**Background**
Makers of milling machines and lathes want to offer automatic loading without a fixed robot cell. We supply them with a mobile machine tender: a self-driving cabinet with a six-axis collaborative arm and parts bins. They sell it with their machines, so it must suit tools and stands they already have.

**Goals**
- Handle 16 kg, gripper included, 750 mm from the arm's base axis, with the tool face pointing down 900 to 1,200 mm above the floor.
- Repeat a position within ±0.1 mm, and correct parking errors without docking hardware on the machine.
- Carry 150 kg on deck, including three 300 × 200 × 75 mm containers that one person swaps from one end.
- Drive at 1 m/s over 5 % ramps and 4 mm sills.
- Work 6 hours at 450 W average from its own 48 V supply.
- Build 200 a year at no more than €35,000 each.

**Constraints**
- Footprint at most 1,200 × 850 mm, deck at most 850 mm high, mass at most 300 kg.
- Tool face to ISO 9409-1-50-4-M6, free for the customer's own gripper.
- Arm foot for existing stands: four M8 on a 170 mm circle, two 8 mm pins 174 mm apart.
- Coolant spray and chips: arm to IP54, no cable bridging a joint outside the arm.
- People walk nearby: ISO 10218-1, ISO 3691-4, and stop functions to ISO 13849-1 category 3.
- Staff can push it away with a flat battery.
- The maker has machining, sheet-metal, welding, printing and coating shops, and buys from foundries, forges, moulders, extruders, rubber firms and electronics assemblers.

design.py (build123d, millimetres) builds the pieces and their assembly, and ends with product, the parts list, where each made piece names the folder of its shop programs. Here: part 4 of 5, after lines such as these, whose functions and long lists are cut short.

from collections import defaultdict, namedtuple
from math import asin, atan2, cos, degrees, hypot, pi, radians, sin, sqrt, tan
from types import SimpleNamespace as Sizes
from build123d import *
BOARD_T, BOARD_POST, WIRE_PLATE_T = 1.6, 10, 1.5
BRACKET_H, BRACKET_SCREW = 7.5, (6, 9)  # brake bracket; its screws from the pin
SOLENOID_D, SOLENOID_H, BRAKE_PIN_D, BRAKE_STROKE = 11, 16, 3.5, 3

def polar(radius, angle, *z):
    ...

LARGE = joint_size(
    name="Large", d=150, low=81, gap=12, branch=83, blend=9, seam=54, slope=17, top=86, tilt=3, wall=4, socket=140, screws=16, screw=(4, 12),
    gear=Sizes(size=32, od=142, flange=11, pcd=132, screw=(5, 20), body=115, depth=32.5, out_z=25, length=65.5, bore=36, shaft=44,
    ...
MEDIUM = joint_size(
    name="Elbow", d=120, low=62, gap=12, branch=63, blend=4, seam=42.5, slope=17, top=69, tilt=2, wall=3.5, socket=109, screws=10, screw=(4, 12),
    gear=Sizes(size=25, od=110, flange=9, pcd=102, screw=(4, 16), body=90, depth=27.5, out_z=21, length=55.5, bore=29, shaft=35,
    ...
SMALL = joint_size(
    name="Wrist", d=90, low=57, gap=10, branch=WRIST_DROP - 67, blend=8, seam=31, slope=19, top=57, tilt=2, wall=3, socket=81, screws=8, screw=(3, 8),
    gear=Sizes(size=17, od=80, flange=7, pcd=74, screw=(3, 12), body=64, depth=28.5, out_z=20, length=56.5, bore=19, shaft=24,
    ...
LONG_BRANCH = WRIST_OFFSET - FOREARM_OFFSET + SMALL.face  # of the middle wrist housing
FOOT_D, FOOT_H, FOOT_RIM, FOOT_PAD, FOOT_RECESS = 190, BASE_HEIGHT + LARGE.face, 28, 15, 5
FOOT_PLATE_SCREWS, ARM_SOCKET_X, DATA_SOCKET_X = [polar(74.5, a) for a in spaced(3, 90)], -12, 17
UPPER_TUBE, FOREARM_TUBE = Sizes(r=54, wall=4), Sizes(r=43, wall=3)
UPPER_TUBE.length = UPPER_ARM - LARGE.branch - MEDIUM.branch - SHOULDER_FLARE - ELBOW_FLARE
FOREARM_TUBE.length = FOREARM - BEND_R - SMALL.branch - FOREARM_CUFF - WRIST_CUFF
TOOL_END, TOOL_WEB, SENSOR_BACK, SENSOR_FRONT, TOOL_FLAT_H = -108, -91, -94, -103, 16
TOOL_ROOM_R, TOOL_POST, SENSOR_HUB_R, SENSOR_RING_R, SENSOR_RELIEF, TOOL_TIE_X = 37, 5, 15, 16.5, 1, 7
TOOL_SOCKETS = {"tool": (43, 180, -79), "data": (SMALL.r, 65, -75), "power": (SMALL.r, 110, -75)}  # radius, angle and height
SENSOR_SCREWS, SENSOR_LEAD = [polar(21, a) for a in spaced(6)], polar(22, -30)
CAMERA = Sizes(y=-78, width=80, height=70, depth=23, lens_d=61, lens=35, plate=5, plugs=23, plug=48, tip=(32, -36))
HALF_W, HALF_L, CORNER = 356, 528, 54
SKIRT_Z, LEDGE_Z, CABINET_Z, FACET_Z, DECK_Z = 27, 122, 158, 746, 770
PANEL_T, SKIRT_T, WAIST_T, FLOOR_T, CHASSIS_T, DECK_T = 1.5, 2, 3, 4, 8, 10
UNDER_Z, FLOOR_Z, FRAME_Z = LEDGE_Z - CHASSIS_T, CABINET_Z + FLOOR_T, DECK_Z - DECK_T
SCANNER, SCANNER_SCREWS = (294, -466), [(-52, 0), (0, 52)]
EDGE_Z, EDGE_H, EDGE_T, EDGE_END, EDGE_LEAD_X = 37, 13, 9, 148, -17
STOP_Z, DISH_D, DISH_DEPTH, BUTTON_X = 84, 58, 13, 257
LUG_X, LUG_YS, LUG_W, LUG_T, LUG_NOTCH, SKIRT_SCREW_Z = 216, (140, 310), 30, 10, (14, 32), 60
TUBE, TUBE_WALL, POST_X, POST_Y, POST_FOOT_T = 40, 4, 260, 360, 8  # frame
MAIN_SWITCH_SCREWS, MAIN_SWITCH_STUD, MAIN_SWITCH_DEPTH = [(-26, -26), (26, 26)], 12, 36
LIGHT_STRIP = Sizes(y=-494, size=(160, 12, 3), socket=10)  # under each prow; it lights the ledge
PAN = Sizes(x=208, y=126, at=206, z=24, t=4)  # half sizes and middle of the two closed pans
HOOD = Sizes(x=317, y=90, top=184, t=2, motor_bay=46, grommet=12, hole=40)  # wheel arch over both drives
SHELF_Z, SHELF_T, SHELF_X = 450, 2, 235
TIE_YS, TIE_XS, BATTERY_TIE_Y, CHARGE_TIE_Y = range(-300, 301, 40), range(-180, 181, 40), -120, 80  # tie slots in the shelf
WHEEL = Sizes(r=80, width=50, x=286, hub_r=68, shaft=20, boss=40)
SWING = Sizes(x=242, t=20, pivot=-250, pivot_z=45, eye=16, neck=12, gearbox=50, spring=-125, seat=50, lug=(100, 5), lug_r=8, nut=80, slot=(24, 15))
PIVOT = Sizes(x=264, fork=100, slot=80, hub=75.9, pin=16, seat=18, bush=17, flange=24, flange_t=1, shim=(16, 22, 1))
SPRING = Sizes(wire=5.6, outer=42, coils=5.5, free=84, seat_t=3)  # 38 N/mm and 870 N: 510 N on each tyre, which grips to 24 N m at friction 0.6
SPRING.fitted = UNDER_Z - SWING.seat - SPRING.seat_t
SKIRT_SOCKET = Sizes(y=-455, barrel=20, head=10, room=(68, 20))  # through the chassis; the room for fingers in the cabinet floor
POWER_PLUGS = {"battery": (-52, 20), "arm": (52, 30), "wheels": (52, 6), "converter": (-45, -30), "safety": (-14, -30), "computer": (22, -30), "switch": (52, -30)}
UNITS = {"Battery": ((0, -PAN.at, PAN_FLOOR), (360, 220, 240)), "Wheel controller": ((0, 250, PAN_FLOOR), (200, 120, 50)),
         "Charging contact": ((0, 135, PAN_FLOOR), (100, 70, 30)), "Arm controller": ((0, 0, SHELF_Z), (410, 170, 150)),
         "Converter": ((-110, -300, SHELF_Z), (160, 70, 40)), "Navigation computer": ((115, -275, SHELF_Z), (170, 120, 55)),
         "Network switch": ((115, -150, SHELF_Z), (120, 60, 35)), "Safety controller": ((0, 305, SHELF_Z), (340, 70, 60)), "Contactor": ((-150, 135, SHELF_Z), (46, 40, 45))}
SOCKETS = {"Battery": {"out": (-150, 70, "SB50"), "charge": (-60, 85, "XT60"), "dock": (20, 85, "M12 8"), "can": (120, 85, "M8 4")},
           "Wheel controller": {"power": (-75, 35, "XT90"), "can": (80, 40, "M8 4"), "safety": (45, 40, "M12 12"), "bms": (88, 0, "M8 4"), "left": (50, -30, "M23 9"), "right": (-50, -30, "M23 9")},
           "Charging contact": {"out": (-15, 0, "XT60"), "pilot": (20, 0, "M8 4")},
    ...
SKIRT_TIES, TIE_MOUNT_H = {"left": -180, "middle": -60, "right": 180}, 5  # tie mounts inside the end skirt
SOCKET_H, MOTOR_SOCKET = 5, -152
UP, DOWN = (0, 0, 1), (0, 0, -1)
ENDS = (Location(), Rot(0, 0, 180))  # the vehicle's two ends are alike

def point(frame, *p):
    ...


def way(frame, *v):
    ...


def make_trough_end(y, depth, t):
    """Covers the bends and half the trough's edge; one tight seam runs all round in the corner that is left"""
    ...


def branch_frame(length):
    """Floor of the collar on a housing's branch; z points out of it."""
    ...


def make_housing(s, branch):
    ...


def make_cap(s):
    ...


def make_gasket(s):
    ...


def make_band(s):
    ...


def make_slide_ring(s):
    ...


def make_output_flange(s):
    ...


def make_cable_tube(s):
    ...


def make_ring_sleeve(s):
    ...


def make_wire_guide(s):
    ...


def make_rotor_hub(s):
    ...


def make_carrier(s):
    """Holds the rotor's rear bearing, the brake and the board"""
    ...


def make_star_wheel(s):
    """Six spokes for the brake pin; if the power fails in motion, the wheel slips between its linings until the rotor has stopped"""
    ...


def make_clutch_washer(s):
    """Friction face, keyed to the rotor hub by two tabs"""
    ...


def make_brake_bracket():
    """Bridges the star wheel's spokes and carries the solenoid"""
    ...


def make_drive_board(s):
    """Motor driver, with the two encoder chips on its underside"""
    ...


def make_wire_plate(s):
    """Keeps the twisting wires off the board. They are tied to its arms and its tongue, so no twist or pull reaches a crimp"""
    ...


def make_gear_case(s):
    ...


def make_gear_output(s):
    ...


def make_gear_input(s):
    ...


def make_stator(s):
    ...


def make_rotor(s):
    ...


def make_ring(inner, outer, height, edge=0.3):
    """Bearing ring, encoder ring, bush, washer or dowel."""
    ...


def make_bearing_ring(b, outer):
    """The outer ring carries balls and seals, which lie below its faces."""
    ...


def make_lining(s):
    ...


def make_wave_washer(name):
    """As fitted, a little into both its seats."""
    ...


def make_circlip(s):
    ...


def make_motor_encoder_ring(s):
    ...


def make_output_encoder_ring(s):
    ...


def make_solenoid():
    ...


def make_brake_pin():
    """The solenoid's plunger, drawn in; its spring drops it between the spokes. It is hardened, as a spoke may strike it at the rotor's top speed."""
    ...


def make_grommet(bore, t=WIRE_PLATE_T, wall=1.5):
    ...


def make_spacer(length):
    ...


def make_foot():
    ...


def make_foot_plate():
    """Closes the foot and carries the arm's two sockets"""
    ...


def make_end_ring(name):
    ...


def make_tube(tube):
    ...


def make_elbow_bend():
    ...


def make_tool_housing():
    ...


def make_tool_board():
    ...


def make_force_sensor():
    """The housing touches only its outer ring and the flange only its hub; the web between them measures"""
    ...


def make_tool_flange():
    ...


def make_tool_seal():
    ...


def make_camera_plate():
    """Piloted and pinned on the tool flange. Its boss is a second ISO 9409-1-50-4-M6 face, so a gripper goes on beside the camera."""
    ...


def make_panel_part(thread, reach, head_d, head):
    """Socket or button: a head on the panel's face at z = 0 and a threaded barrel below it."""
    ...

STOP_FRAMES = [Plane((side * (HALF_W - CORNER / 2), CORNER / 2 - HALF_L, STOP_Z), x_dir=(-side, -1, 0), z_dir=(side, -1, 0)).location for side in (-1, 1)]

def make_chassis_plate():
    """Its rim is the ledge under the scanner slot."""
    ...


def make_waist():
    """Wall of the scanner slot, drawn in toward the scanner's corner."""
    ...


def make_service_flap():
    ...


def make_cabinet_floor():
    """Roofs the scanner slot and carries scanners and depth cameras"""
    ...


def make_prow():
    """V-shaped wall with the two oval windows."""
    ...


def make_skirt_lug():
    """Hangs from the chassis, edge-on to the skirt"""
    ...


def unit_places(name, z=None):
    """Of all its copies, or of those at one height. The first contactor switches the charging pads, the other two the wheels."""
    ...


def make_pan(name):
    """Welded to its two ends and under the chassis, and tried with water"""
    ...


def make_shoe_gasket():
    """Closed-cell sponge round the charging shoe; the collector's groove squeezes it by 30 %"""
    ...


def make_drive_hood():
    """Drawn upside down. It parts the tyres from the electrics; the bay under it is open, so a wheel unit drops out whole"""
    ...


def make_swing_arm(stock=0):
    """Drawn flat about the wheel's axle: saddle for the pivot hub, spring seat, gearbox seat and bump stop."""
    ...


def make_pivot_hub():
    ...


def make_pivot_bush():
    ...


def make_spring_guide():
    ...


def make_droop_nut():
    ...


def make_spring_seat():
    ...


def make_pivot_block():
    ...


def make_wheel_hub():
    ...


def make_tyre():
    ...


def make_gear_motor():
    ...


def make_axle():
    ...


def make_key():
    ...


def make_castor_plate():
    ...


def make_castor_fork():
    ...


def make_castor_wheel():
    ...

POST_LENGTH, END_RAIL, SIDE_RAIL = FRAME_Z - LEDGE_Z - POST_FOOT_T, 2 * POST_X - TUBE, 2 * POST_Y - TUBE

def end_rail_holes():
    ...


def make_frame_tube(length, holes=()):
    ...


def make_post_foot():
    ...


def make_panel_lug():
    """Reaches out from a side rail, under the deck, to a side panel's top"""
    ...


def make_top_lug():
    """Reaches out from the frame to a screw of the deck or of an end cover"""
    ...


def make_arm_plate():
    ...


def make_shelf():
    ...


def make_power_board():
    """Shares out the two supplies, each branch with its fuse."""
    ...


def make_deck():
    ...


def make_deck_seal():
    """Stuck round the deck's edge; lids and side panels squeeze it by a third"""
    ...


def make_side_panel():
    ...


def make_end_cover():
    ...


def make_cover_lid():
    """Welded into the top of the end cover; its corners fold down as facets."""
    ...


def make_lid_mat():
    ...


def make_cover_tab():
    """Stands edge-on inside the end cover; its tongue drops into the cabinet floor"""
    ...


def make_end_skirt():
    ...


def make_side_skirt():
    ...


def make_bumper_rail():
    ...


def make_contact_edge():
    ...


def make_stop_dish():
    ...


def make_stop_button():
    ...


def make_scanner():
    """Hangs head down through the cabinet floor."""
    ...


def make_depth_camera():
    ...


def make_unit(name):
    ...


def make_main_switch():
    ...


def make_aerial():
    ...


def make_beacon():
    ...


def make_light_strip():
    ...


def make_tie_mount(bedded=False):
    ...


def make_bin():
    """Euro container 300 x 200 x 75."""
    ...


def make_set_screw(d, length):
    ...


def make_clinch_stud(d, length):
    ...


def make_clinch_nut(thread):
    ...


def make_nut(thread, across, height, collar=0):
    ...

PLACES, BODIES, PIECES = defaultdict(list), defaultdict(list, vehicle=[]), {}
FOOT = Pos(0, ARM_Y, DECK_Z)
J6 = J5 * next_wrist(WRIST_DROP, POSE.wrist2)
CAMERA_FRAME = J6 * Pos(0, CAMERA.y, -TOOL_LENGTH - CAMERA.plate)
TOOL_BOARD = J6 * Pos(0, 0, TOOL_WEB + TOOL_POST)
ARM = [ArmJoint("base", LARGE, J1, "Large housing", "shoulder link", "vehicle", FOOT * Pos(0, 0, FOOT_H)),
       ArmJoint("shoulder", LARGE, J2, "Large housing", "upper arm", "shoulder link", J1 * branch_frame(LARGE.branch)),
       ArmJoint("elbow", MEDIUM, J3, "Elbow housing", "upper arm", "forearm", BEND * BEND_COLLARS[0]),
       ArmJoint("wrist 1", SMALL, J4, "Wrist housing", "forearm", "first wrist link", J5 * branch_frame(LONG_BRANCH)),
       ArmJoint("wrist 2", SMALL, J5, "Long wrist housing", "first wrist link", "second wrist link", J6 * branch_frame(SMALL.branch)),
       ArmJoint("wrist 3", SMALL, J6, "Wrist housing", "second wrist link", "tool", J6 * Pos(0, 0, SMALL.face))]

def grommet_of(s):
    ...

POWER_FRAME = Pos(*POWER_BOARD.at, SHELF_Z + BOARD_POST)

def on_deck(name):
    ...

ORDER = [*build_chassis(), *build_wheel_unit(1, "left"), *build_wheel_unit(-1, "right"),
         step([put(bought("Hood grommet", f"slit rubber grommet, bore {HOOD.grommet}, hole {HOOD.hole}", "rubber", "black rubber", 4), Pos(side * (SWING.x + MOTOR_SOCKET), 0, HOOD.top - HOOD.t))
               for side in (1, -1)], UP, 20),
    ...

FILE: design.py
# Supply rails; no fuse is larger than the wires and plugs behind it bear
#   VBAT       battery, 48 V, 35 A fuse in the pack, AWG8 -> main switch on the deck -> power board J1
#   CHARGE     floor pads -> contactor 1 -> second pole of the main switch -> 20 A fuse in the pack, AWG12. The BMS closes the contactor only while the pilot pad sits on the dock
#   LOGIC_48V  5 A fuse -> converter -> +24V, limited to 6 A: computer
#   AUX_24V    3 A fuse: network switch and safety controller, and from its limited outputs the scanners, buttons, edges, contactors 2 and 3 and the wheel controller's logic and brakes
#   ARM_48V    15 A fuse, AWG12 -> arm controller, limited to 12 A (576 W) -> AWG16 to the elbow's board -> 5 A fuse -> AWG20 along the wrists
#   WHEEL_48V  25 A fuse, AWG10, 19 A at both motors' rating -> contactors 2 and 3 in series -> wheel controller -> each gear motor's phases, brake and encoder in one hybrid cable
#   +12V, +5V, +3V3, +3V3_SAFE made on each drive board: encoder heads and the two processors; its bridges feed the motor (J3)
#   DRIVE_12V  +12V through the second processor's switch: gate drivers and brake solenoid (J4)
#   +24V tool  made on the tool board, 1 A: force sensor and, through a 0.5 A fuse, the camera. TOOL_24V for the tool socket has a converter and a 0.75 A fuse of its own
# Stop buttons, contact edges and scanners go to the safety controller, which picks the scanners' fields by the wheels' speed.
# A scanner or an edge makes a safeguard stop: wheels and arm brake on their motors and stay supplied. Both processors of each joint then watch the standstill,
# each by its own encoder, and either takes the torque off and drops the pin alone.
# A stop button brakes wheels and arm in the same way; only at standstill do brakes and pins close and the supplies drop. Encoders and CAN of the wheels stay alive.
# The release button, while it is held, takes the wheels' torque off and opens their brakes. Each drive board keeps its joint's whole turns in flash.
# The sounder and the beacon warn for 2 s before the vehicle moves off and while it reverses; the light strips show the way of travel and of a turn.
# The camera's 100BASE-TX runs in four 50 ohm micro-coaxes, two to a pair, from the tool housing to the foot. Their screens go to the plugs' shells, and they touch no board.
HARNESSES = []
FREE_LENGTHS = {  # of each harness's stretches, in turn
    "Arm link 1": [260, 35], "Arm link 2": [35, 270, 35], "Arm link 3": [35, 495, 55], "Arm link 4": [32, 280, 262, 32], "Arm link 5": [36, 205, 32], "Arm link 6": [36, 190, 32],
    "Arm link 7": [36, 155, 33], "Arm data 1": [435, 405, 505], "Arm data 2": [115, 275, 280], "Arm data 3": [105, 230, 215, 220], "Base motor leads": [70], "Base brake leads": [36],
    "Shoulder motor leads": [70], "Shoulder brake leads": [36], "Elbow motor leads": [55], "Elbow brake leads": [36], "Wrist 1 motor leads": [31], "Wrist 1 brake leads": [29],
    "Wrist 2 motor leads": [31], "Wrist 2 brake leads": [29], "Wrist 3 motor leads": [31], "Wrist 3 brake leads": [29], "Tool socket leads": [23], "Power socket leads": [20],
    "Force sensor leads": [27], "Camera data lead": [330], "Camera power lead": [460], "End skirt 1": [130, 145, 130, 245, 95, 90, 250],
    "End skirt 2": [130, 145, 130, 245, 95, 90, 250], "Wheel motor 1": [560], "Wheel motor 2": [560], "Charge": [180, 150, 135, 395, 340, 280, 365, 390], "Dock": [350, 90, 190],
    "Battery bus": [540], "Converter supply": [165], "Computer supply": [205], "Switch supply": [195], "Battery": [205, 165, 290, 370, 395], "Arm supply": [330],
    "Power": [280, 265, 83, 125, 520, 260, 145, 140], "Contactor bridge": [74], "Contactor coil 1": [225], "Contactor coil 2": [155], "Rear scanner": [310, 245],
    "Rear stops": [320, 220], "Rear light": [310, 225], "Depth camera 1": [315, 240], "Depth camera 2": [285, 235], "Computer network": [170],
    "Signals": [285, 275, 390, 380, 610, 310, 435, 150, 125, 125, 210, 83, 150, 480, 275, 280, 230, 265, 235, 245, 260, 340, 350, 340, 315, 245, 310, 275], "Wheel safety": [235, 400],
    "Release button lead": [355], "Beacon lead": [455], "Aerial lead": [425], "Arm cable": [355], "Camera network": [505]}
LINK = (("+48V", "red"), ("GND", "black"), ("BUS_A", "white"), ("BUS_B", "violet"))
ETHERNET = (("TX+", "yellow"), ("RX+", "white"), ("TX-", "orange"), ("RX-", "blue"))  # pins 1 to 4 of a D-coded plug
TOOL_PORT = (("TOOL_A", "white"), ("TOOL_B", "brown"), ("IN_1", "green"), ("IN_0", "yellow"), ("TOOL_24V", "grey"), ("OUT_1", "pink"), ("OUT_0", "blue"), ("GND", "red"))  # pins 1 to 8, as cobot grippers have them
DATA_PLUG = (16, 0, 32)  # in a tube's mouth; a turn of slack behind it lets it out by 50 to be screwed together
CORE_COLOURS = ("brown", "blue", "white", "green", "pink", "yellow", "black", "grey", "red", "violet", "orange", "grey-pink")


def harness(name, after, ends, runs, holds=None, **conductors):
    """Each run names its ends and holds in turn; the free lengths are put in between."""
    lengths = iter(FREE_LENGTHS.get(name, ()))
    measured = lambda run: [v for item in run[:-1] for v in ([item, next(lengths, 0)] if isinstance(item, str) else [item])] + run[-1:]
    runs = [run | {"via": measured(run["via"])} if isinstance(run, dict) else measured(run) for run in runs]
    HARNESSES.append({"name": name, "after": after, "ends": ends, "holds": holds or {}, "runs": runs, **conductors})


def cable(kind, d, a, b, nets=(), amps=0.1):
    """nets, pin by pin: none, a name, or a name with its amps and, for a thicker core, its size."""
    cores = [[net, str(k), str(k), " ".join([CORE_COLOURS[k - 1], *size]), load] for k, n in enumerate(nets, 1) if n for net, load, *size in [(n, amps) if isinstance(n, str) else n]]
    return {"kind": kind, "d": d, "from": a, "to": b, **({"cores": cores} if cores else {"amps": amps})}


def singles(rows, size, amps):
    """rows, pin by pin: net, colour and, where it is another, the pin at end a."""
    return [[net, f"a.{pin[0] if pin else k}", f"b.{k}", f"{size} {colour}", amps] for k, (net, colour, *pin) in enumerate(rows, 1)]


def end_on(copy, by, frame, spot, out=UP, **more):
    return {"on": copy, "by": by, "at": point(frame, *spot), "out": way(frame, *out), **more}


def socket(unit, name, copy=1):
    (x, y, kind), size = SOCKETS[unit][name], UNITS[unit][1]
    out, row = ((-1, 0, 0), UP) if kind.startswith("ring") else (UP, (1, 0, 0))
    return end_on(f"{unit}-{copy}", kind, unit_places(unit)[copy - 1], (x, y, size[2] + SOCKET_H), out, row=row)


def mount_tie(n, r, mount="Tie mount"):
    """A tie round a bundle of this radius, on the nth tie mount."""
    place = PLACES[mount][n - 1]
    return {"tie": f"{mount}-{n}", "at": point(place, 0, 0, TIE_MOUNT_H + r), "along": way(place, 1, 0, 0)}


def over(end, rise, x=0, y=0):
    return tuple(Vector(end["at"]) + (x, y, rise))


def copy_of(j, piece):
    return f"{j.size.name} {piece}-{[k for k in ARM if k.size is j.size].index(j) + 1}"


def plug_top(s, name):
    heights = {"side": 17 if s is SMALL else 24, "centre": 24 if s is LARGE else 17}
    return s.board + BOARD_T + heights.get(name, 10 if s is SMALL else 16.5)


def board_end(j, ref):
    rated = {"amps": 13} if j.size is LARGE or (j.size, ref) == (MEDIUM, "J1") else {}  # Mini-Fit with high-current contacts
    return {"board": copy_of(j, "drive board"), "ref": ref, "keyed": "by its reach", **rated}


def plate_tie(j, angle, r):
    """A tie round a bundle of this radius and the wire plate's arm that lies nearest to the angle."""
    s = j.size
    arm = min(s.post_angles, key=lambda a: abs(a - angle))
    return {"tie": copy_of(j, "wire plate"), "at": point(j.frame, *polar(0.3 * s.r + 4, arm, s.plate + WIRE_PLATE_T + r)), "along": way(j.frame, *polar(1, arm, 0))}, arm


def through_joint(j, angle):
    """Down the cable tube, a little to one side of its axis."""
    s = j.size
    return [point(j.frame, *polar(r, angle, z)) for r, z in ((s.grommet / 2 + 2, s.plate + 7), (1.5, s.plate), (1.5, 0), (1.5, -s.low))]


def side_way(j):
    """From the board's outer plug to its tie on the wire plate's tongue, then past the carrier's flat into the branch."""
    s, (x, y, _), f = j.size, j.size.plugs["side"], j.frame
    sleeve, level = max(s.motor.od, s.gear.body) / 2 + s.wall, s.plate + WIRE_PLATE_T + (1.6 if s is SMALL else 2.2)
    tie = {"tie": copy_of(j, "wire plate"), "at": point(f, s.board_edge - 4, 0, level), "along": way(f, 1, 0, 0)}
    return (board_end(j, "J1"), [point(f, min(x, s.board_edge - 13), y / 2, plug_top(s, "side") + 3)], tie,
            [point(f, *p) for p in ((s.board_edge + 8, 1, s.plate - 2), (sleeve + 4, 3, s.deck), (sleeve + 7, 3, 7), (s.branch + 3, 1.5, 0))])


def centre_way(j):
    """From the board's inner plug to its tie on the wire plate, then through grommet and cable tube to the output."""
    s, (x, y, _) = j.size, j.size.plugs["centre"]
    plug = degrees(atan2(y, x)) % 360
    tie, arm = plate_tie(j, plug + (-9 if s is SMALL else 9), 2.4 if s is LARGE else 1.8)
    return board_end(j, "J2"), [point(j.frame, *polar(hypot(x, y) - 3, (plug + arm) / 2, plug_top(s, "centre") + 2))], tie, through_joint(j, arm)


def data_way(j):
    """The camera's data line comes in by the branch, is tied to the wire plate and leaves by the output."""
    s = j.size
    (tie, arm), sleeve = plate_tie(j, 360, 1.3), max(s.motor.od, s.gear.body) / 2 + s.wall
    spots = [(s.branch + 3, -1.5, 0), (sleeve + 7, -3, 7), (sleeve + 5, -3, s.deck), (s.board_edge + 8, -4, s.plate - 2), polar(0.3 * s.r + 13, arm + 15, s.plate + 5)]
    return tie, [*[point(j.frame, *p) for p in spots], j.name.replace(" ", "_"), *through_joint(j, arm)]


def cuff_tie(r):
    """Beyond the elbow; it is closed before the forearm is coupled."""
    return {"cuff": mount_tie(1, r, "Cuff tie mount") | {"after": "Cuff tie mount-1"}}


def wire_arm():
    base, shoulder, elbow, wrist1, wrist2, wrist3 = ARM
    foot = end_on("Arm socket-1", "lead", FOOT, (ARM_SOCKET_X, 0, FOOT_RECESS + 8), row=(1, 0, 0), pitch=2.2), [], None, []  # its leads are potted
    tool = ({"board": "Tool board-1", "ref": "J1"}, [], {"tie": "Tool board-1", "at": point(TOOL_BOARD, TOOL_TIE_X, 0, BOARD_T + 2), "along": way(J6, 1, 0, 0)}, [point(TOOL_BOARD, -2, 0, 12)])
    links = ((foot, centre_way(base), "@base", 12), (side_way(base), centre_way(shoulder), "@shoulder", 12), (side_way(shoulder), side_way(elbow), "@forearm", 11),
             (centre_way(elbow), side_way(wrist1), "@wrist", 5), (centre_way(wrist1), side_way(wrist2), "@wrist 2", 5),
             (centre_way(wrist2), side_way(wrist3), "@wrist 3", 4), (centre_way(wrist3), tool, "@wrist 3", 0.8))
    for k, ((a, from_a, tie_a, way_out), (b, from_b, tie_b, way_in), after, amps) in enumerate(links, 1):
        cuff = cuff_tie(1.6) if after == "@wrist" else {}
        holds = {name: tie for name, tie in (("ta", tie_a), ("tb", tie_b)) if tie} | cuff
        runs = [*[["a", *from_a, "ta"]] * bool(tie_a), {"via": ["ta" if tie_a else "a", *way_out, *cuff, *way_in[::-1], "tb"], "cover": "twisted"}, ["tb", *from_b, "b"]]
        supply = (("WRIST_48V>+48V", "red"), LINK[1]) if after == "@wrist" else LINK[:2]
        harness(f"Arm link {k}", after, {"a": a, "b": b}, runs, holds,
                wires=singles(supply, "AWG16 PTFE flex" if k < 4 else "AWG20 PTFE flex", amps) + singles(LINK, "AWG26 PTFE flex", 0.05)[2:])
    inline = lambda frame, side, body, mates, after: {"by": "M5 4", "body": body, "at": point(frame, 0, 0, 0), "out": way(frame, 0, 0, side), "mates": mates, "after": after,
                                                      "fitted_in_place": True}  # soldered on after threading, while the tube's mouth is open
    flare, cuff = (j.frame * branch_frame(j.size.branch) * Pos(DATA_PLUG) for j in (elbow, wrist1))  # z points up the tube
    slack = lambda frame, r, pitch: [point(frame, r * cos(radians(a)) - DATA_PLUG[0], r * sin(radians(a)), 45 + pitch * a / 360) for a in (360, 270, 180, 90)]
    radius, angle, height = TOOL_SOCKETS["data"]
    stretches = ((end_on("Foot data socket-1", "lead", FOOT, (DATA_SOCKET_X, 0, FOOT_RECESS + 8), row=(1, 0, 0), pitch=1), ARM[:2], slack(flare, 36, 150),
                  inline(flare, 1, "upper arm", "Arm data 2.a", "@forearm"), "@upper tube"),
                 (inline(flare, -1, "upper arm", "Arm data 1.b", "@forearm"), ARM[2:3], slack(cuff, 27, 90), inline(cuff, 1, "forearm", "Arm data 3.a", "@wrist"), "@forearm tube"),
                 (inline(cuff, -1, "forearm", "Arm data 2.b", "@wrist"), ARM[3:], [point(J6, *polar(2, angle, SMALL.face - 3)), point(J6, *polar(14, angle, height))],
                  end_on("Camera data socket-1", "lead", J6, polar(radius - 6, angle, height), polar(-1, angle, 0), row=way(J6, *polar(1, angle + 90, 0)), pitch=1), "@tool end"))
    for k, (a, joints, loop, b, after) in enumerate(stretches, 1):
        via, tie = [p for j in joints for p in data_way(j)[1][::-1 if j.size is LARGE else 1]], cuff_tie(4.2) if k == 2 else {}
        harness(f"Arm data {k}", after, {"a": a, "b": b}, [{"via": ["a", *via, *tie, *loop, "b"], "cover": "braid"}], {j.name.replace(" ", "_"): data_way(j)[0] for j in joints} | tie,
                cables=[{"kind": "coax, 50 ohm, AWG38, PFA, torsion grade", "d": 0.4, "from": "a", "to": "b", "cores": [[net, str(pin), str(pin), colour, 0.02]]} for pin, (net, colour) in enumerate(ETHERNET, 1)])
    for k, j in enumerate(ARM, 1):
        s, f, board = j.size, j.frame, copy_of(j, "drive board")
        for name, ref, copy, (x, y, z), rows, size, amps, pitch, rise in (
                ("motor", "J3", copy_of(j, "stator"), (*s.lead, s.board), zip("UVW", ("yellow", "green", "blue")), f"AWG{s.awg} PTFE", s.amps, s.lead_d - 2.2, 22 if s is LARGE else 7),
                ("brake", "J4", f"Brake solenoid-{k}", polar(s.pin_r, s.brake, s.deck + BRACKET_H + SOLENOID_H), (("DRIVE_12V", "red"), ("BRAKE", "black")), "AWG26 PTFE", 0.13, 1.2, 7)):
            crown = point(f, (x + s.plugs[name][0]) / 2, (y + s.plugs[name][1]) / 2, max(z, plug_top(s, name)) + rise)
            harness(f"{j.name.capitalize()} {name} leads", f"{grommet_of(s)}-{k if s is LARGE else k - 2}", {"a": end_on(copy, "lead", f, (x, y, z), row=way(f, 0, 1, 0), pitch=pitch), "b": {"board": board, "ref": ref}},
                    [["a", crown, "b"]], wires=singles(rows, size, amps))
    supply = (("+24V", "brown"), ("GND", "blue"))
    for name, copy, ref, rows in (("tool", "Tool socket-1", "J2", TOOL_PORT), ("power", "Camera power socket-1", "J3", (("CAMERA_24V", "brown"), ("GND", "blue", 3)))):
        radius, angle, height = TOOL_SOCKETS[name]
        lead = end_on(copy, "lead", J6, polar(radius - 6, angle, height), polar(-1, angle, 0), row=way(J6, *polar(1, angle + 90, 0)), pitch=1)
        harness(f"{name.capitalize()} socket leads", "Camera power socket-1", {"a": lead, "b": {"board": "Tool board-1", "ref": ref, "fitted_in_place": True, "keyed": "by its reach"}},
                [["a", point(J6, *polar(29, angle, TOOL_WEB + 20)), "b"]], wires=singles(rows, "AWG28 PTFE", 0.5))
    harness("Force sensor leads", "Camera power socket-1",
            {"a": end_on("Force sensor-1", "lead", J6, (*SENSOR_LEAD, SENSOR_BACK + 10), row=way(J6, 1, 0, 0), pitch=0.8), "b": {"board": "Tool board-1", "ref": "J4"}},
            [["a", point(J6, 14, -14, TOOL_WEB + 21), "b"]], wires=singles(supply + LINK[2:], "AWG28 PTFE", 0.05))
    for k, (name, kind, d, nets, y, z) in enumerate((("data", "4x0.14 screened cable green", 5.5, [net for net, _ in ETHERNET], CAMERA.plugs, -72),
                                                    ("power", "2x0.25 cable black", 4, ["CAMERA_24V", None, "GND"], -CAMERA.plugs, -80)), 1):  # D-coded Ethernet; A-coded supply on pins 1 and 3
        radius, angle, height = TOOL_SOCKETS[name]
        ends = {"a": end_on("Camera-1", "M12 4", CAMERA_FRAME, (CAMERA.height / 2 + CAMERA.plug, y, -CAMERA.depth / 2), (1, 0, 0), drawn=f"Camera plug-{k}", keyed="by its coding"),
                "b": end_on(f"Camera {name} socket-1", "M8 4", J6, polar(radius + 8, angle, height), polar(1, angle, 0), keyed="by its coding")}
        loop = [(120, CAMERA.y + y + 18, -127), (127, 10, -102), (127, 70, z), *([(95, 125, z)] if k == 1 else [(80, 130, z), (-10, 135, z)])]
        harness(f"Camera {name} lead", "@camera", ends, [["a", *[point(J6, *p) for p in loop], "b"]], cables=[cable(kind, d, "a", "b", nets, 0.25)])


def can_cable(a, b):
    return cable("3x0.25 screened cable", 4.5, a, b, [None, "CAN_H", "CAN_GND", "CAN_L"])


def stop_nets(button):
    return [f"{net}_{button}{channel}" for channel in (1, 2) for net in ("TEST", "STOP")]


SKIRT_LINES = {"reset": ["+24V", "RESET"], "stop_a": stop_nets("A"), "stop_b": stop_nets("B"), "edge": ["EDGE_A", "EDGE_B"]}
SKIRT_NETS = [net for nets in SKIRT_LINES.values() for net in nets]  # pins 1 to 12: each line has its own, up to the safety controller


def switch_studs(side, by):
    """One pole of the main switch."""
    return {f"s{k}": end_on("Main switch-1", by, on_deck("Main switch"), (x * MAIN_SWITCH_STUD, side * MAIN_SWITCH_STUD, -MAIN_SWITCH_DEPTH), (0, side, 0), row=DOWN) for k, x in enumerate((-1, 1), 1)}


def sleeved(*via):
    """A run of single silicone wires that passes a cut edge of the shelf."""
    return {"via": list(via), "cover": "sleeve"}


def riser_tie(y, r):
    return {"tie": "Shelf-1", "at": (-SHELF_X - r, y, SHELF_Z + 20), "along": UP}

def wire_chassis():
    for k, end in enumerate(ENDS, 1):
        stop = lambda n: end_on(f"Stop button-{2 * k - 2 + n}", "lead", end * STOP_FRAMES[n - 1], (11, 0, -DISH_DEPTH - 26), (1, 0, 0), row=UP, pitch=1.2)
        inside = lambda x, y, z=0: point(end, x, SKIRT_T + y - HALF_L, STOP_Z + z)
        ends = {"stop_a": stop(1), "stop_b": stop(2), "edge": end_on(f"Contact edge-{k}", "lead", end, (EDGE_LEAD_X, 6 - HALF_L, EDGE_Z), (0, 1, 0), row=(1, 0, 0), pitch=1.2),
                "reset": end_on(f"Reset button-{k}", "lead", end, (BUTTON_X, 9 - HALF_L, STOP_Z - 8), DOWN, row=(0, 1, 0), pitch=1.2),
                "plug": end_on(f"Skirt socket-{k}", "M12 12", end, (0, SKIRT_SOCKET.y, UNDER_Z - SKIRT_SOCKET.head), DOWN, exit=way(end, -1, 0, 0), after=f"@end skirt {k}")}
        runs = (["stop_a", inside(-LUG_X, 7), "left", "middle"], ["stop_b", inside(LUG_X, 7, 2), "right", "middle"], ["reset", inside(BUTTON_X - 14, 7, -22), inside(LUG_X, 7, -5), "right"],
                ["edge", inside(EDGE_LEAD_X, 22, -25), "middle"], ["middle", inside(-115, 15, 8), inside(-135, 50, 12), inside(-95, 80, 8), "plug"])  # the last is the service loop
        pins = [f"{device}.{pin}" for device, nets in SKIRT_LINES.items() for pin in range(1, len(nets) + 1)]
        harness(f"End skirt {k}", f"Tie mount-{3 * k}", ends, [{"via": run, "cover": "sleeve"} for run in runs], {name: mount_tie(n, 2.5) for n, name in enumerate(SKIRT_TIES, 3 * k - 2)},
                wires=[[net, pin, f"plug.{n}", "AWG26 flex " + colour, 0.02] for n, (net, pin, colour) in enumerate(zip(SKIRT_NETS, pins, CORE_COLOURS), 1)])
    for k, (side, name) in enumerate(((1, "left"), (-1, "right")), 1):
        motor, drive = end_on(f"Gear motor-{k}", "lead", Location(), (side * (SWING.x + MOTOR_SOCKET), 0, WHEEL.r + 30)), socket("Wheel controller", name)
        harness(f"Wheel motor {k}", "Battery-1", {"a": motor, "b": drive | {"keyed": "by its reach"}}, [["a", over(motor, 120), over(motor, 215, 0, 70), over(drive, 215, 0, -30), "b"]],
                cables=[cable("8x0.25 hybrid servo cable", 9, "a", "b", [*[(phase, 10, "1.5 mm2") for phase in "UVW"], ("PE", 0, "1.5 mm2"), ("BRAKE+", 0.3), ("BRAKE-", 0.3), "DSL+", "DSL-"])])
    e = {"pads": socket("Charging contact", "out"), "pack": socket("Battery", "charge"), "k1": socket("Contactor", "rear"), "k2": socket("Contactor", "front"), **switch_studs(1, "ring M6")}
    harness("Charge", "@deck", e, [["pads", over(e["pads"], 45, -40, -10), "y"], *[[k, over(e[k], 35, -35), "y"] for k in ("k1", "k2")], ["y", (-120, 85, 270), over(e["pack"], 55, 0, 80), "pack"],
                                   sleeved("y", (-190, 100, 320), "t1", (-290, CHARGE_TIE_Y, FRAME_Z - 110), "t2"), *[["t2", (-100, 100, FRAME_Z - 35), over(e[s], 0, -30, 55), s] for s in ("s1", "s2")]],
            {"y": mount_tie(7, 6), "t1": riser_tie(CHARGE_TIE_Y, 5), "t2": mount_tie(10, 5)},
            wires=[[net, a, b, "AWG12 silicone " + colour, 16] for net, a, b, colour in
                   (("GND", "pads.1", "pack.1", "black"), ("PAD", "pads.2", "k1.1", "red"), ("CHARGE", "k2.1", "s1.1", "red"), ("PACK_CHARGE", "s2.1", "pack.2", "red"))])
    e = {"bms": socket("Battery", "dock"), "pilot": socket("Charging contact", "pilot"), "coil": socket("Contactor", "coil")}
    harness("Dock", "Battery-1", e, [{"via": ["bms", over(e["bms"], 75, 0, 70), "y"], "cover": "braid"}, ["y", "pilot"], ["y", over(e["coil"], 35, 30), "coil"]], {"y": mount_tie(8, 3)},
            wires=[[net, f"bms.{k}", to, "AWG24 " + CORE_COLOURS[k - 1], 0.15] for k, (net, to) in
                   enumerate((("CHARGE_ON", "coil.1"), ("COIL_0V", "coil.2"), ("MIRROR_A", "coil.3"), ("MIRROR_B", "coil.4"), ("PILOT", "pilot.4"), ("PILOT_0V", "pilot.3")), 1)])
    a, b = socket("Battery", "can"), socket("Wheel controller", "bms") | {"keyed": "by its label"}
    harness("Battery bus", "Battery-1", {"a": a, "b": b}, [["a", over(a, 70, 10, 70), over(b, 150, 30, -30), "b"]], cables=[can_cable("a", "b")])


def wire_cabinet():
    after, edge = "@shelf", POST_Y + TUBE / 2 + 7
    board = lambda name: {"board": "Power board-1", "ref": f"J{list(POWER_PLUGS).index(name) + 1}", "keyed": "by its reach"}
    over_board = lambda name, rise, x=0, y=0: point(POWER_FRAME, POWER_PLUGS[name][0] + x, POWER_PLUGS[name][1] + y, rise)
    on_flange = lambda side, y, r: {"tie": "Shelf-1", "at": (side * (SHELF_X - 1), y, SHELF_Z + 30 + r), "along": (0, 1, 0)}
    on_edge = lambda side, x, r: {"tie": "Shelf-1", "at": (x, side * edge, SHELF_Z + r), "along": (0, 1, 0)}
    pair = lambda plus, a, b, size, amps: [["GND", a + ".1", b + ".1", size + " black", amps], [plus, a + ".2", b + ".2", size + " red", amps]]
    supply = (("+24V", "red"), ("GND", "black"))
    for name, unit, port, rows, size, amps in (("converter", "Converter", "io", (("LOGIC_48V", "orange"), ("GND", "black")) + supply, "AWG18", 3),
                                               ("computer", "Navigation computer", "power", supply, "AWG18", 1.5), ("switch", "Network switch", "power", (("AUX_24V", "red"), supply[1]), "AWG22 PTFE", 0.2)):
        far = socket(unit, port)
        harness(name.capitalize() + " supply", after, {"a": board(name), "b": far}, [["a", tuple((Vector(over_board(name, 80)) + over(far, 45)) / 2), "b"]], wires=singles(rows, size, amps))
    e = {"pack": socket("Battery", "out"), "j1": board("battery"), **switch_studs(-1, "ring M6")}
    harness("Battery", "@deck", e, [["pack", over(e["pack"], 85, -50), "t1"], sleeved("t1", (-255, -140, SHELF_Z + 75), "j1"), sleeved("t1", (-295, -80, FRAME_Z - 110), "t2"),
                                    *[["t2", (-120, -50, FRAME_Z - 30), over(e[s], 0, -45, -75), s] for s in ("s1", "s2")]],
            {"t1": riser_tie(BATTERY_TIE_Y, 7), "t2": mount_tie(9, 7)},
            wires=[[net, a, b, "AWG8 silicone " + colour, 34] for net, a, b, colour in (("GND", "pack.1", "j1.1", "black"), ("PACK", "pack.2", "s1.1", "red"), ("VBAT", "s2.1", "j1.2", "red"))])
    inlet = socket("Arm controller", "power")
    harness("Arm supply", after, {"a": board("arm"), "b": inlet}, [["a", over_board("arm", 150, -30, 20), over(inlet, 55, 25, -40), "b"]], wires=pair("ARM_48V", "a", "b", "AWG12 silicone", 12.5))
    e = {"j3": board("wheels") | {"out": UP}, "j5": board("safety"), "wheels": socket("Wheel controller", "power"), "safety": socket("Safety controller", "power"),
         "k1": socket("Contactor", "front", 2), "k2": socket("Contactor", "rear", 3)}
    harness("Power", after, e, [["j3", over_board("wheels", 85, -60, 20), (-200, -112, SHELF_Z + 65), "t1"], ["j5", over_board("safety", 80, -20, 60), (-205, -120, SHELF_Z + 80), "t1"], {"via": ["t1", "t2", "t3"], "cover": "spiral"},
                                sleeved("t3", (-262, 230, SHELF_Z - 20), over(e["wheels"], 150, -70), "wheels"), ["t3", over(e["safety"], 45, -40, -30), "safety"],
                                ["t2", over(e["k1"], 0, -55, -25), "k1"], ["t3", over(e["k2"], 0, -50, -15), "k2"]],
            {f"t{k}": on_flange(-1, y, 8) for k, y in enumerate((-60, 20, 140), 1)},
            wires=[["GND", "j3.2", "wheels.1", "AWG10 silicone black", 19], ["WHEEL_48V", "j3.1", "k1.1", "AWG10 silicone red", 19], ["DRIVE_48V", "k2.1", "wheels.2", "AWG10 silicone red", 19]],
            cables=[cable("2x0.34 cable", 4.2, "j5", "safety", ["AUX_24V", "GND"], 2)])
    a, b = socket("Contactor", "rear", 2), socket("Contactor", "front", 3)
    harness("Contactor bridge", after, {"a": a, "b": b}, [["a", over(a, 5, -35, 21), "b"]], wires=singles([("BETWEEN", "red")], "AWG10 silicone", 19))
    for k in (1, 2):
        a, b = socket("Contactor", "coil", k + 1) | {"keyed": "by its label"}, socket("Safety controller", f"contactor {k}") | {"keyed": "by its label"}
        harness(f"Contactor coil {k}", after, {"a": a, "b": b}, [["a", tuple((Vector(over(a, 50)) + over(b, 30)) / 2), "b"]],
                cables=[cable("4x0.14 cable", 3.4, "a", "b", [f"RUN_{k}", "GND", "MIRROR_A", "MIRROR_B"])])
    scanner = lambda k: end_on(f"Scanner-{k}", "M12 8", ENDS[k - 1] * Pos(SCANNER), (0, 16, FLOOR_Z + 48))
    scans = lambda k: end_on(f"Scanner-{k}", "M12 4", ENDS[k - 1] * Pos(SCANNER), (-20, -10, FLOOR_Z + 48))
    box = lambda k: end_on(f"Skirt socket-{k}", "M12 12", ENDS[k - 1], (0, SKIRT_SOCKET.y, UNDER_Z + SKIRT_SOCKET.barrel))
    light = lambda k: end_on(f"Light strip-{k}", "M8 5", ENDS[k - 1], (0, LIGHT_STRIP.y, CABINET_Z + LIGHT_STRIP.socket))
    eye = lambda k: end_on(f"Depth camera-{k}", "USB-C", PLACES["Depth camera"][k - 1], (0, 14, 32), row=(1, 0, 0))
    safety, computer = lambda name: socket("Safety controller", name) | {"keyed": "by its label"}, lambda name: socket("Navigation computer", name)
    scanner_cable = lambda a, b: cable("8x0.14 screened cable", 5.5, a, b, [("+24V", 0.2), ("GND", 0.2), "OSSD_1", "OSSD_2", "FIELD_A1", "FIELD_A2", "FIELD_B1", "FIELD_B2"])
    box_cable = lambda a, b: cable("12x0.14 cable", 5.8, a, b, SKIRT_NETS)
    light_cable = lambda a, b: cable("5x0.14 cable", 3.8, a, b, ["WHITE", "RED", "GND", "FLASH_LEFT", "FLASH_RIGHT"])
    usb, patch = lambda a, b: cable("USB cable", 4, a, b, amps=0.5), lambda a, b: cable("Cat6", 4.5, a, b)
    switch = lambda name: socket("Network switch", name)
    for name, a, b, side, x, kind in (("Rear scanner", scanner(2), safety("scanner 2"), 1, -140, scanner_cable), ("Rear stops", box(2), safety("box 2"), 1, -20, box_cable),
                                      ("Rear light", light(2), safety("light 2"), 1, -60, light_cable),
                                      ("Depth camera 1", eye(1), computer("eye 1"), -1, 20, usb), ("Depth camera 2", eye(2), computer("eye 2"), -1, 100, usb)):
        harness(name, after, {"a": a, "b": b}, [["a", (x, side * (edge + 45), SHELF_Z - 30), "tie", over(b, 75, (x - b["at"][0]) / 2, side * 30), "b"]], {"tie": on_edge(side, x, 3)}, cables=[kind("a", "b")])
    a, b = computer("net"), switch("computer")
    harness("Computer network", after, {"a": a, "b": b}, [["a", over(a, 70, 5, 45), "b"]], cables=[patch("a", "b")])
    wheels = lambda name: socket("Wheel controller", name) | {"keyed": "by its label"}
    below = {"scanner": (scanner(1), "front"), "scans1": (scans(1), "front"), "box": (box(1), "front"), "light": (light(1), "front"),
             "scans2": (scans(2), "rear"), "eye3": (eye(3), "rear"), "eye4": (eye(4), "rear")}
    above = {"usb3": (computer("eye 3"), "t2", 1), "usb4": (computer("eye 4"), "t2", 1), "can": (computer("can"), "t2", 1), "net1": (switch("arm"), "t3", 1), "net2": (switch("safety"), "t3", 1),
             "net3": (switch("scanner 1"), "t1", -1), "net4": (switch("scanner 2"), "t3", 1), "arm_net": (socket("Arm controller", "net"), "t3", 1),
             "arm_stop": (socket("Arm controller", "stop"), "t4", 1), **{name.replace(" ", "_"): (safety(name), "t4", -1) for name in ("box 1", "scanner 1", "light 1", "net", "stop")}}
    runs = [*[[name, (180, edge + 45 if tie == "rear" else -edge - 45, SHELF_Z - 30), tie] for name, (_, tie) in below.items()],
            {"via": ["front", "t1", "t2", "t3", "t4", "t5", "rear"], "cover": "spiral"}, ["t4", (262, 225, SHELF_Z - 10), over(wheels("can"), 150, 70), "wheels"],
            *[[name, over(end, 85, 40, side * 30), tie] for name, (end, tie, side) in above.items()]]
    harness("Signals", after, {name: end for name, (end, *_) in (below | above).items()} | {"wheels": wheels("can")}, runs,
            {"front": on_edge(-1, 180, 6), "rear": on_edge(1, 180, 5), **{f"t{k}": on_flange(1, y, r) for k, (y, r) in enumerate(((-260, 6), (-140, 7), (-20, 9), (180, 9), (260, 5)), 1)}},
            cables=[scanner_cable("scanner", "scanner_1"), box_cable("box", "box_1"), usb("eye3", "usb3"), usb("eye4", "usb4"), patch("net1", "arm_net"), patch("net2", "net"),
                    patch("scans1", "net3"), patch("scans2", "net4"), can_cable("can", "wheels"), light_cable("light", "light_1"),
                    cable("8x0.14 cable", 5, "stop", "arm_stop", [f"{kind}_{line}" for kind in ("HALT", "GUARD") for line in ("1A", "1B", "2A", "2B")])])
    a, b = safety("wheels"), wheels("safety")
    harness("Wheel safety", after, {"a": a, "b": b}, [["a", over(a, 75, -30, 20), (60, 355, SHELF_Z + 40), "tie", (60, edge + 40, SHELF_Z - 40), over(b, 150, 0, 50), "b"]], {"tie": on_edge(1, 60, 3.2)},
            cables=[cable("10x0.14 cable", 5.6, "a", "b", [("+24V", 1), ("GND", 1), "STO_1", "STO_2", "RAMP_DOWN", "FREE", "LEFT_A", "LEFT_B", "RIGHT_A", "RIGHT_B"])])
    for name, kind, b, spots in (("Release button", cable("2x0.14 cable", 3, "a", "b", ["+24V", "RELEASE"]), safety("release"), [(150, 170, DECK_Z - 75)]),
                                 ("Beacon", cable("5x0.14 cable", 3.8, "a", "b", ["GREEN", "AMBER", "GND", "RED", "SOUNDER"]), safety("beacon"), [(165, 90, DECK_Z - 90), (170, 270, DECK_Z - 110)]),
                                 ("Aerial", cable("coax", 2.8, "a", "b"), computer("aerial"), [(170, -90, DECK_Z - 75)])):
        harness(name + " lead", "@deck", {"a": end_on(name + "-1", "lead", on_deck(name), (0, 0, -18), DOWN), "b": b}, [["a", *spots, "b"]], cables=[kind])
    a, b = socket("Arm controller", "arm"), end_on("Arm socket-1", "M17 4", FOOT, (ARM_SOCKET_X, 0, FOOT_RECESS - 16), DOWN)
    harness("Arm cable", after, {"a": a, "b": b}, [["a", over(a, 105, 0, 60), over(b, -115, 0, -60), "b"]],
            cables=[cable("4x0.25 screened cable", 7.5, "a", "b", [("+48V", 12, "1.5 mm2"), ("GND", 12, "1.5 mm2"), "BUS_A", "BUS_B"])])
    a, b = switch("camera"), end_on("Foot data socket-1", "M12 4", FOOT, (DATA_SOCKET_X, 0, FOOT_RECESS - 12), DOWN)
    harness("Camera network", after, {"a": a, "b": b}, [["a", over(a, 130, -20, 50), over(b, -100, 15, -70), "b"]], cables=[patch("a", "b")])


wire_arm()
wire_chassis()
wire_cabinet()


def copies(name, piece):
    return [place * piece for place in PLACES[name]]


if __name__ == "__main__":
    assembly = Compound(children=[
        *copies("Chassis plate", make_chassis_plate()),  # Chassis plate
        *copies("Waist", make_waist()),  # Waist
        *copies("Cabinet floor", make_cabinet_floor()),  # Cabinet floor
        *copies("Skirt lug", make_skirt_lug()),  # Skirt lug
        *copies("Prow", make_prow()),  # Prow
        *copies("Swing arm", make_swing_arm()),  # Swing arm
        *copies("Pivot hub", make_pivot_hub()),  # Pivot hub
        *copies("Wheel hub", make_wheel_hub()),  # Wheel hub
        *copies("Tyre", make_tyre()),  # Tyre
        *copies("Pivot block", make_pivot_block()),  # Pivot block
        *copies("Wheel spring", make_ring(SPRING.outer - 2 * SPRING.wire, SPRING.outer, SPRING.fitted, 0)),  # Wheel spring
        *copies("Spring seat", make_spring_seat()),  # Spring seat
        *copies("Belly pan", make_pan("Belly pan")),  # Belly pan
        *copies("Controller pan", make_pan("Controller pan")),  # Controller pan
        *copies("Pan end", make_trough_end(PAN.y, UNDER_Z - PAN.z, PAN.t)),  # Pan end
        *copies("Shoe gasket", make_shoe_gasket()),  # Shoe gasket
        *copies("Drive hood", make_drive_hood()),  # Drive hood
        *copies("Hood end", make_trough_end(HOOD.y, HOOD.top - LEDGE_Z, HOOD.t)),  # Hood end
        *copies("End skirt", make_end_skirt()),  # End skirt
        *copies("Stop dish", make_stop_dish()),  # Stop dish
        *copies("Side skirt", make_side_skirt()),  # Side skirt
        *copies("Bumper rail", make_bumper_rail()),  # Bumper rail
        *copies("Service flap", make_service_flap()),  # Service flap
        *copies("Post foot", make_post_foot()),  # Post foot
        *copies("Post", make_frame_tube(POST_LENGTH)),  # Post
        *copies("End rail", make_frame_tube(END_RAIL, end_rail_holes())),  # End rail
        *copies("Side rail", make_frame_tube(SIDE_RAIL)),  # Side rail
        *copies("Arm plate", make_arm_plate()),  # Arm plate
        *copies("Panel lug", make_panel_lug()),  # Panel lug
        *copies("Shelf", make_shelf()),  # Shelf
        *copies("Power board", make_power_board()),  # Power board
        *copies("End cover", make_end_cover()),  # End cover
        *copies("Cover lid", make_cover_lid()),  # Cover lid
        *copies("Top lug", make_top_lug()),  # Top lug
        *copies("Cover tab", make_cover_tab()),  # Cover tab
        *copies("Lid mat", make_lid_mat()),  # Lid mat
        *copies("Deck", make_deck()),  # Deck
        *copies("Foot", make_foot()),  # Foot
        *copies("Foot plate", make_foot_plate()),  # Foot plate
        *copies("Large slide ring", make_slide_ring(LARGE)),  # Large slide ring
        *copies("Large housing", make_housing(LARGE, LARGE.branch)),  # Large housing
        *copies("Large rotor hub", make_rotor_hub(LARGE)),  # Large rotor hub
        *copies("Large bearing carrier", make_carrier(LARGE)),  # Large bearing carrier
        *copies("Large star wheel", make_star_wheel(LARGE)),  # Large star wheel
        *copies("Large clutch washer", make_clutch_washer(LARGE)),  # Large clutch washer
        *copies("Large output flange", make_output_flange(LARGE)),  # Large output flange
        *copies("Large cable tube", make_cable_tube(LARGE)),  # Large cable tube
        *copies("Large wire guide", make_wire_guide(LARGE)),  # Large wire guide
        *copies("Brake bracket", make_brake_bracket()),  # Brake bracket
        *copies("Large drive board", make_drive_board(LARGE)),  # Large drive board
        *copies("Large wire plate", make_wire_plate(LARGE)),  # Large wire plate
        *copies("Large band", make_band(LARGE)),  # Large band
        *copies("Shoulder flare", make_end_ring("Shoulder flare")),  # Shoulder flare
        *copies("Elbow flare", make_end_ring("Elbow flare")),  # Elbow flare
        *copies("Upper tube", make_tube(UPPER_TUBE)),  # Upper tube
        *copies("Elbow housing", make_housing(MEDIUM, MEDIUM.branch)),  # Elbow housing
        *copies("Elbow rotor hub", make_rotor_hub(MEDIUM)),  # Elbow rotor hub
        *copies("Elbow bearing carrier", make_carrier(MEDIUM)),  # Elbow bearing carrier
        *copies("Elbow star wheel", make_star_wheel(MEDIUM)),  # Elbow star wheel
        *copies("Elbow clutch washer", make_clutch_washer(MEDIUM)),  # Elbow clutch washer
        *copies("Elbow output flange", make_output_flange(MEDIUM)),  # Elbow output flange
        *copies("Elbow cable tube", make_cable_tube(MEDIUM)),  # Elbow cable tube
        *copies("Elbow wire guide", make_wire_guide(MEDIUM)),  # Elbow wire guide
        *copies("Elbow drive board", make_drive_board(MEDIUM)),  # Elbow drive board
        *copies("Elbow wire plate", make_wire_plate(MEDIUM)),  # Elbow wire plate
        *copies("Elbow band", make_band(MEDIUM)),  # Elbow band
        *copies("Elbow slide ring", make_slide_ring(MEDIUM)),  # Elbow slide ring
        *copies("Elbow bend", make_elbow_bend()),  # Elbow bend
        *copies("Forearm cuff", make_end_ring("Forearm cuff")),  # Forearm cuff
        *copies("Wrist cuff", make_end_ring("Wrist cuff")),  # Wrist cuff
        *copies("Forearm tube", make_tube(FOREARM_TUBE)),  # Forearm tube
        *copies("Wrist housing", make_housing(SMALL, SMALL.branch)),  # Wrist housing
        *copies("Wrist rotor hub", make_rotor_hub(SMALL)),  # Wrist rotor hub
        *copies("Wrist bearing carrier", make_carrier(SMALL)),  # Wrist bearing carrier
        *copies("Wrist star wheel", make_star_wheel(SMALL)),  # Wrist star wheel
        *copies("Wrist clutch washer", make_clutch_washer(SMALL)),  # Wrist clutch washer
        *copies("Wrist output flange", make_output_flange(SMALL)),  # Wrist output flange
        *copies("Wrist cable tube", make_cable_tube(SMALL)),  # Wrist cable tube
        *copies("Wrist ring sleeve", make_ring_sleeve(SMALL)),  # Wrist ring sleeve
        *copies("Wrist wire guide", make_wire_guide(SMALL)),  # Wrist wire guide
        *copies("Wrist drive board", make_drive_board(SMALL)),  # Wrist drive board
        *copies("Wrist wire plate", make_wire_plate(SMALL)),  # Wrist wire plate
        *copies("Wrist band", make_band(SMALL)),  # Wrist band
        *copies("Long wrist housing", make_housing(SMALL, LONG_BRANCH)),  # Long wrist housing
        *copies("Tool housing", make_tool_housing()),  # Tool housing
        *copies("Tool flange", make_tool_flange()),  # Tool flange
        *copies("Tool board", make_tool_board()),  # Tool board
        *copies("Wrist slide ring", make_slide_ring(SMALL)),  # Wrist slide ring
        *copies("Large gasket", make_gasket(LARGE)),  # Large gasket
        *copies("Large cap", make_cap(LARGE)),  # Large cap
        *copies("Elbow gasket", make_gasket(MEDIUM)),  # Elbow gasket
        *copies("Elbow cap", make_cap(MEDIUM)),  # Elbow cap
        *copies("Wrist gasket", make_gasket(SMALL)),  # Wrist gasket
        *copies("Wrist cap", make_cap(SMALL)),  # Wrist cap
        *copies("Camera plate", make_camera_plate()),  # Camera plate
        *copies("Side panel", make_side_panel()),  # Side panel
        *copies("Pivot bush", make_pivot_bush()),  # Pivot bush
        *copies("Pivot shim", make_ring(*PIVOT.shim, 0)),  # Pivot shim
        *copies("Gear motor", make_gear_motor()),  # Gear motor
        *copies("Gear motor shaft", make_axle()),  # Gear motor shaft
        *copies("Wheel key", make_key()),  # Wheel key
        *copies("Wheel washer", make_ring(6.4, 30, 3)),  # Wheel washer
        *copies("Pivot pin", make_ring(0, PIVOT.pin - 0.02, PIVOT.fork, 1)),  # Pivot pin
        *copies("Set screw M5x12", make_set_screw(5, 12)),  # Set screw M5x12
        *copies("Droop nut", make_droop_nut()),  # Droop nut
        *copies("Spring guide", make_spring_guide()),  # Spring guide
        *copies("Hood grommet", make_grommet(HOOD.grommet, HOOD.t, (HOOD.hole - HOOD.grommet) / 2)),  # Hood grommet
        *copies("Clinch nut M6", make_clinch_nut(6)),  # Clinch nut M6
        *copies("Castor plate", make_castor_plate()),  # Castor plate
        *copies("Castor fork", make_castor_fork()),  # Castor fork
        *copies("Castor wheel", make_castor_wheel()),  # Castor wheel
        *copies("Charging contact", make_unit("Charging contact")),  # Charging contact
        *copies("Wheel controller", make_unit("Wheel controller")),  # Wheel controller
        *copies("Battery", make_unit("Battery")),  # Battery
        *copies("Stop button", make_stop_button()),  # Stop button
        *copies("Panel nut M22", make_nut(22, 26, 3)),  # Panel nut M22
        *copies("Reset button", make_panel_part(16, 14, 19, 4)),  # Reset button
        *copies("Panel nut M16", make_nut(16, 20, 3)),  # Panel nut M16
        *copies("Tie mount", make_tie_mount()),  # Tie mount
        *copies("Cuff tie mount", make_tie_mount(bedded=True)),  # Cuff tie mount
        *copies("Skirt socket", make_panel_part(16, SKIRT_SOCKET.barrel, 20, SKIRT_SOCKET.head)),  # Skirt socket
        *copies("Light strip", make_light_strip()),  # Light strip
        *copies("Beacon", make_beacon()),  # Beacon
        *copies("Contact edge", make_contact_edge()),  # Contact edge
        *copies("Scanner", make_scanner()),  # Scanner
        *copies("Depth camera", make_depth_camera()),  # Depth camera
        *copies("Clinch nut M4", make_clinch_nut(4)),  # Clinch nut M4
        *copies("Clinch nut M3", make_clinch_nut(3)),  # Clinch nut M3
        *copies("Spacer 10", make_spacer(10)),  # Spacer 10
        *copies("Arm controller", make_unit("Arm controller")),  # Arm controller
        *copies("Converter", make_unit("Converter")),  # Converter
        *copies("Navigation computer", make_unit("Navigation computer")),  # Navigation computer
        *copies("Network switch", make_unit("Network switch")),  # Network switch
        *copies("Safety controller", make_unit("Safety controller")),  # Safety controller
        *copies("Contactor", make_unit("Contactor")),  # Contactor
        *copies("Deck seal", make_deck_seal()),  # Deck seal
        *copies("Main switch", make_main_switch()),  # Main switch
        *copies("Release button", make_panel_part(16, 18, 19, 4)),  # Release button
        *copies("Aerial", make_aerial()),  # Aerial
        *copies("Clinch stud M4x10", make_clinch_stud(4, 10)),  # Clinch stud M4x10
        *copies("Lock nut M4", make_nut(4, 7, 3.2, 1.8)),  # Lock nut M4
        *copies("Dowel 8x16", make_ring(0, 8, 16)),  # Dowel 8x16
        *copies("Bin", make_bin()),  # Bin
        *copies("Arm socket", make_panel_part(20, 10, 25, 14)),  # Arm socket
        *copies("Foot data socket", make_panel_part(16, 10, 20, 10)),  # Foot data socket
        *copies("Panel nut M20", make_nut(20, 24, 3)),  # Panel nut M20
        *copies("Large gear case", make_gear_case(LARGE)),  # Large gear case
        *copies("Large gear output", make_gear_output(LARGE)),  # Large gear output
        *copies("Large gear input", make_gear_input(LARGE)),  # Large gear input
        *copies("Large stator", make_stator(LARGE)),  # Large stator
        *copies("Large rotor", make_rotor(LARGE)),  # Large rotor
        *copies("Large bearing outer ring", make_bearing_ring(LARGE.bearing, outer=True)),  # Large bearing outer ring
        *copies("Large bearing inner ring", make_bearing_ring(LARGE.bearing, outer=False)),  # Large bearing inner ring
        *copies("Large steady outer ring", make_bearing_ring(LARGE.steady, outer=True)),  # Large steady outer ring
        *copies("Large steady inner ring", make_bearing_ring(LARGE.steady, outer=False)),  # Large steady inner ring
        *copies("Large lining", make_lining(LARGE)),  # Large lining
        *copies("Base wave washer", make_wave_washer("Base")),  # Base wave washer
        *copies("Large wave washer", make_wave_washer("Large")),  # Large wave washer
        *copies("Large circlip", make_circlip(LARGE)),  # Large circlip
        *copies("Large motor encoder ring", make_motor_encoder_ring(LARGE)),  # Large motor encoder ring
        *copies("Large output encoder ring", make_output_encoder_ring(LARGE)),  # Large output encoder ring
        *copies("Brake solenoid", make_solenoid()),  # Brake solenoid
        *copies("Brake pin", make_brake_pin()),  # Brake pin
        *copies("Spacer 20", make_spacer(20)),  # Spacer 20
        *copies("Large grommet", make_grommet(LARGE.grommet)),  # Large grommet
        *copies("Grommet", make_grommet(SMALL.grommet)),  # Grommet
        *copies("Elbow gear case", make_gear_case(MEDIUM)),  # Elbow gear case
        *copies("Elbow gear output", make_gear_output(MEDIUM)),  # Elbow gear output
        *copies("Elbow gear input", make_gear_input(MEDIUM)),  # Elbow gear input
        *copies("Elbow stator", make_stator(MEDIUM)),  # Elbow stator
        *copies("Elbow rotor", make_rotor(MEDIUM)),  # Elbow rotor
        *copies("Elbow bearing outer ring", make_bearing_ring(MEDIUM.bearing, outer=True)),  # Elbow bearing outer ring
        *copies("Elbow bearing inner ring", make_bearing_ring(MEDIUM.bearing, outer=False)),  # Elbow bearing inner ring
        *copies("Elbow steady outer ring", make_bearing_ring(MEDIUM.steady, outer=True)),  # Elbow steady outer ring
        *copies("Elbow steady inner ring", make_bearing_ring(MEDIUM.steady, outer=False)),  # Elbow steady inner ring
        *copies("Elbow lining", make_lining(MEDIUM)),  # Elbow lining
        *copies("Elbow wave washer", make_wave_washer("Elbow")),  # Elbow wave washer
        *copies("Elbow circlip", make_circlip(MEDIUM)),  # Elbow circlip
        *copies("Elbow motor encoder ring", make_motor_encoder_ring(MEDIUM)),  # Elbow motor encoder ring
        *copies("Elbow output encoder ring", make_output_encoder_ring(MEDIUM)),  # Elbow output encoder ring
        *copies("Spacer 12", make_spacer(12)),  # Spacer 12
        *copies("Wrist gear case", make_gear_case(SMALL)),  # Wrist gear case
        *copies("Wrist gear output", make_gear_output(SMALL)),  # Wrist gear output
        *copies("Wrist gear input", make_gear_input(SMALL)),  # Wrist gear input
        *copies("Wrist stator", make_stator(SMALL)),  # Wrist stator
        *copies("Wrist rotor", make_rotor(SMALL)),  # Wrist rotor
        *copies("Wrist bearing outer ring", make_bearing_ring(SMALL.bearing, outer=True)),  # Wrist bearing outer ring
        *copies("Wrist bearing inner ring", make_bearing_ring(SMALL.bearing, outer=False)),  # Wrist bearing inner ring
        *copies("Wrist steady outer ring", make_bearing_ring(SMALL.steady, outer=True)),  # Wrist steady outer ring
        *copies("Wrist steady inner ring", make_bearing_ring(SMALL.steady, outer=False)),  # Wrist steady inner ring
        *copies("Wrist lining", make_lining(SMALL)),  # Wrist lining
        *copies("Wrist wave washer", make_wave_washer("Wrist")),  # Wrist wave washer
        *copies("Wrist circlip", make_circlip(SMALL)),  # Wrist circlip
        *copies("Wrist motor encoder ring", make_motor_encoder_ring(SMALL)),  # Wrist motor encoder ring
        *copies("Wrist output encoder ring", make_output_encoder_ring(SMALL)),  # Wrist output encoder ring
        *copies("Spacer 8", make_spacer(8)),  # Spacer 8
        *copies("Force sensor", make_force_sensor()),  # Force sensor
        *copies("Tool seal", make_tool_seal()),  # Tool seal
        *copies("Dowel 4x8", make_ring(0, 4, 8)),  # Dowel 4x8
        *copies("Spacer 5", make_spacer(5)),  # Spacer 5
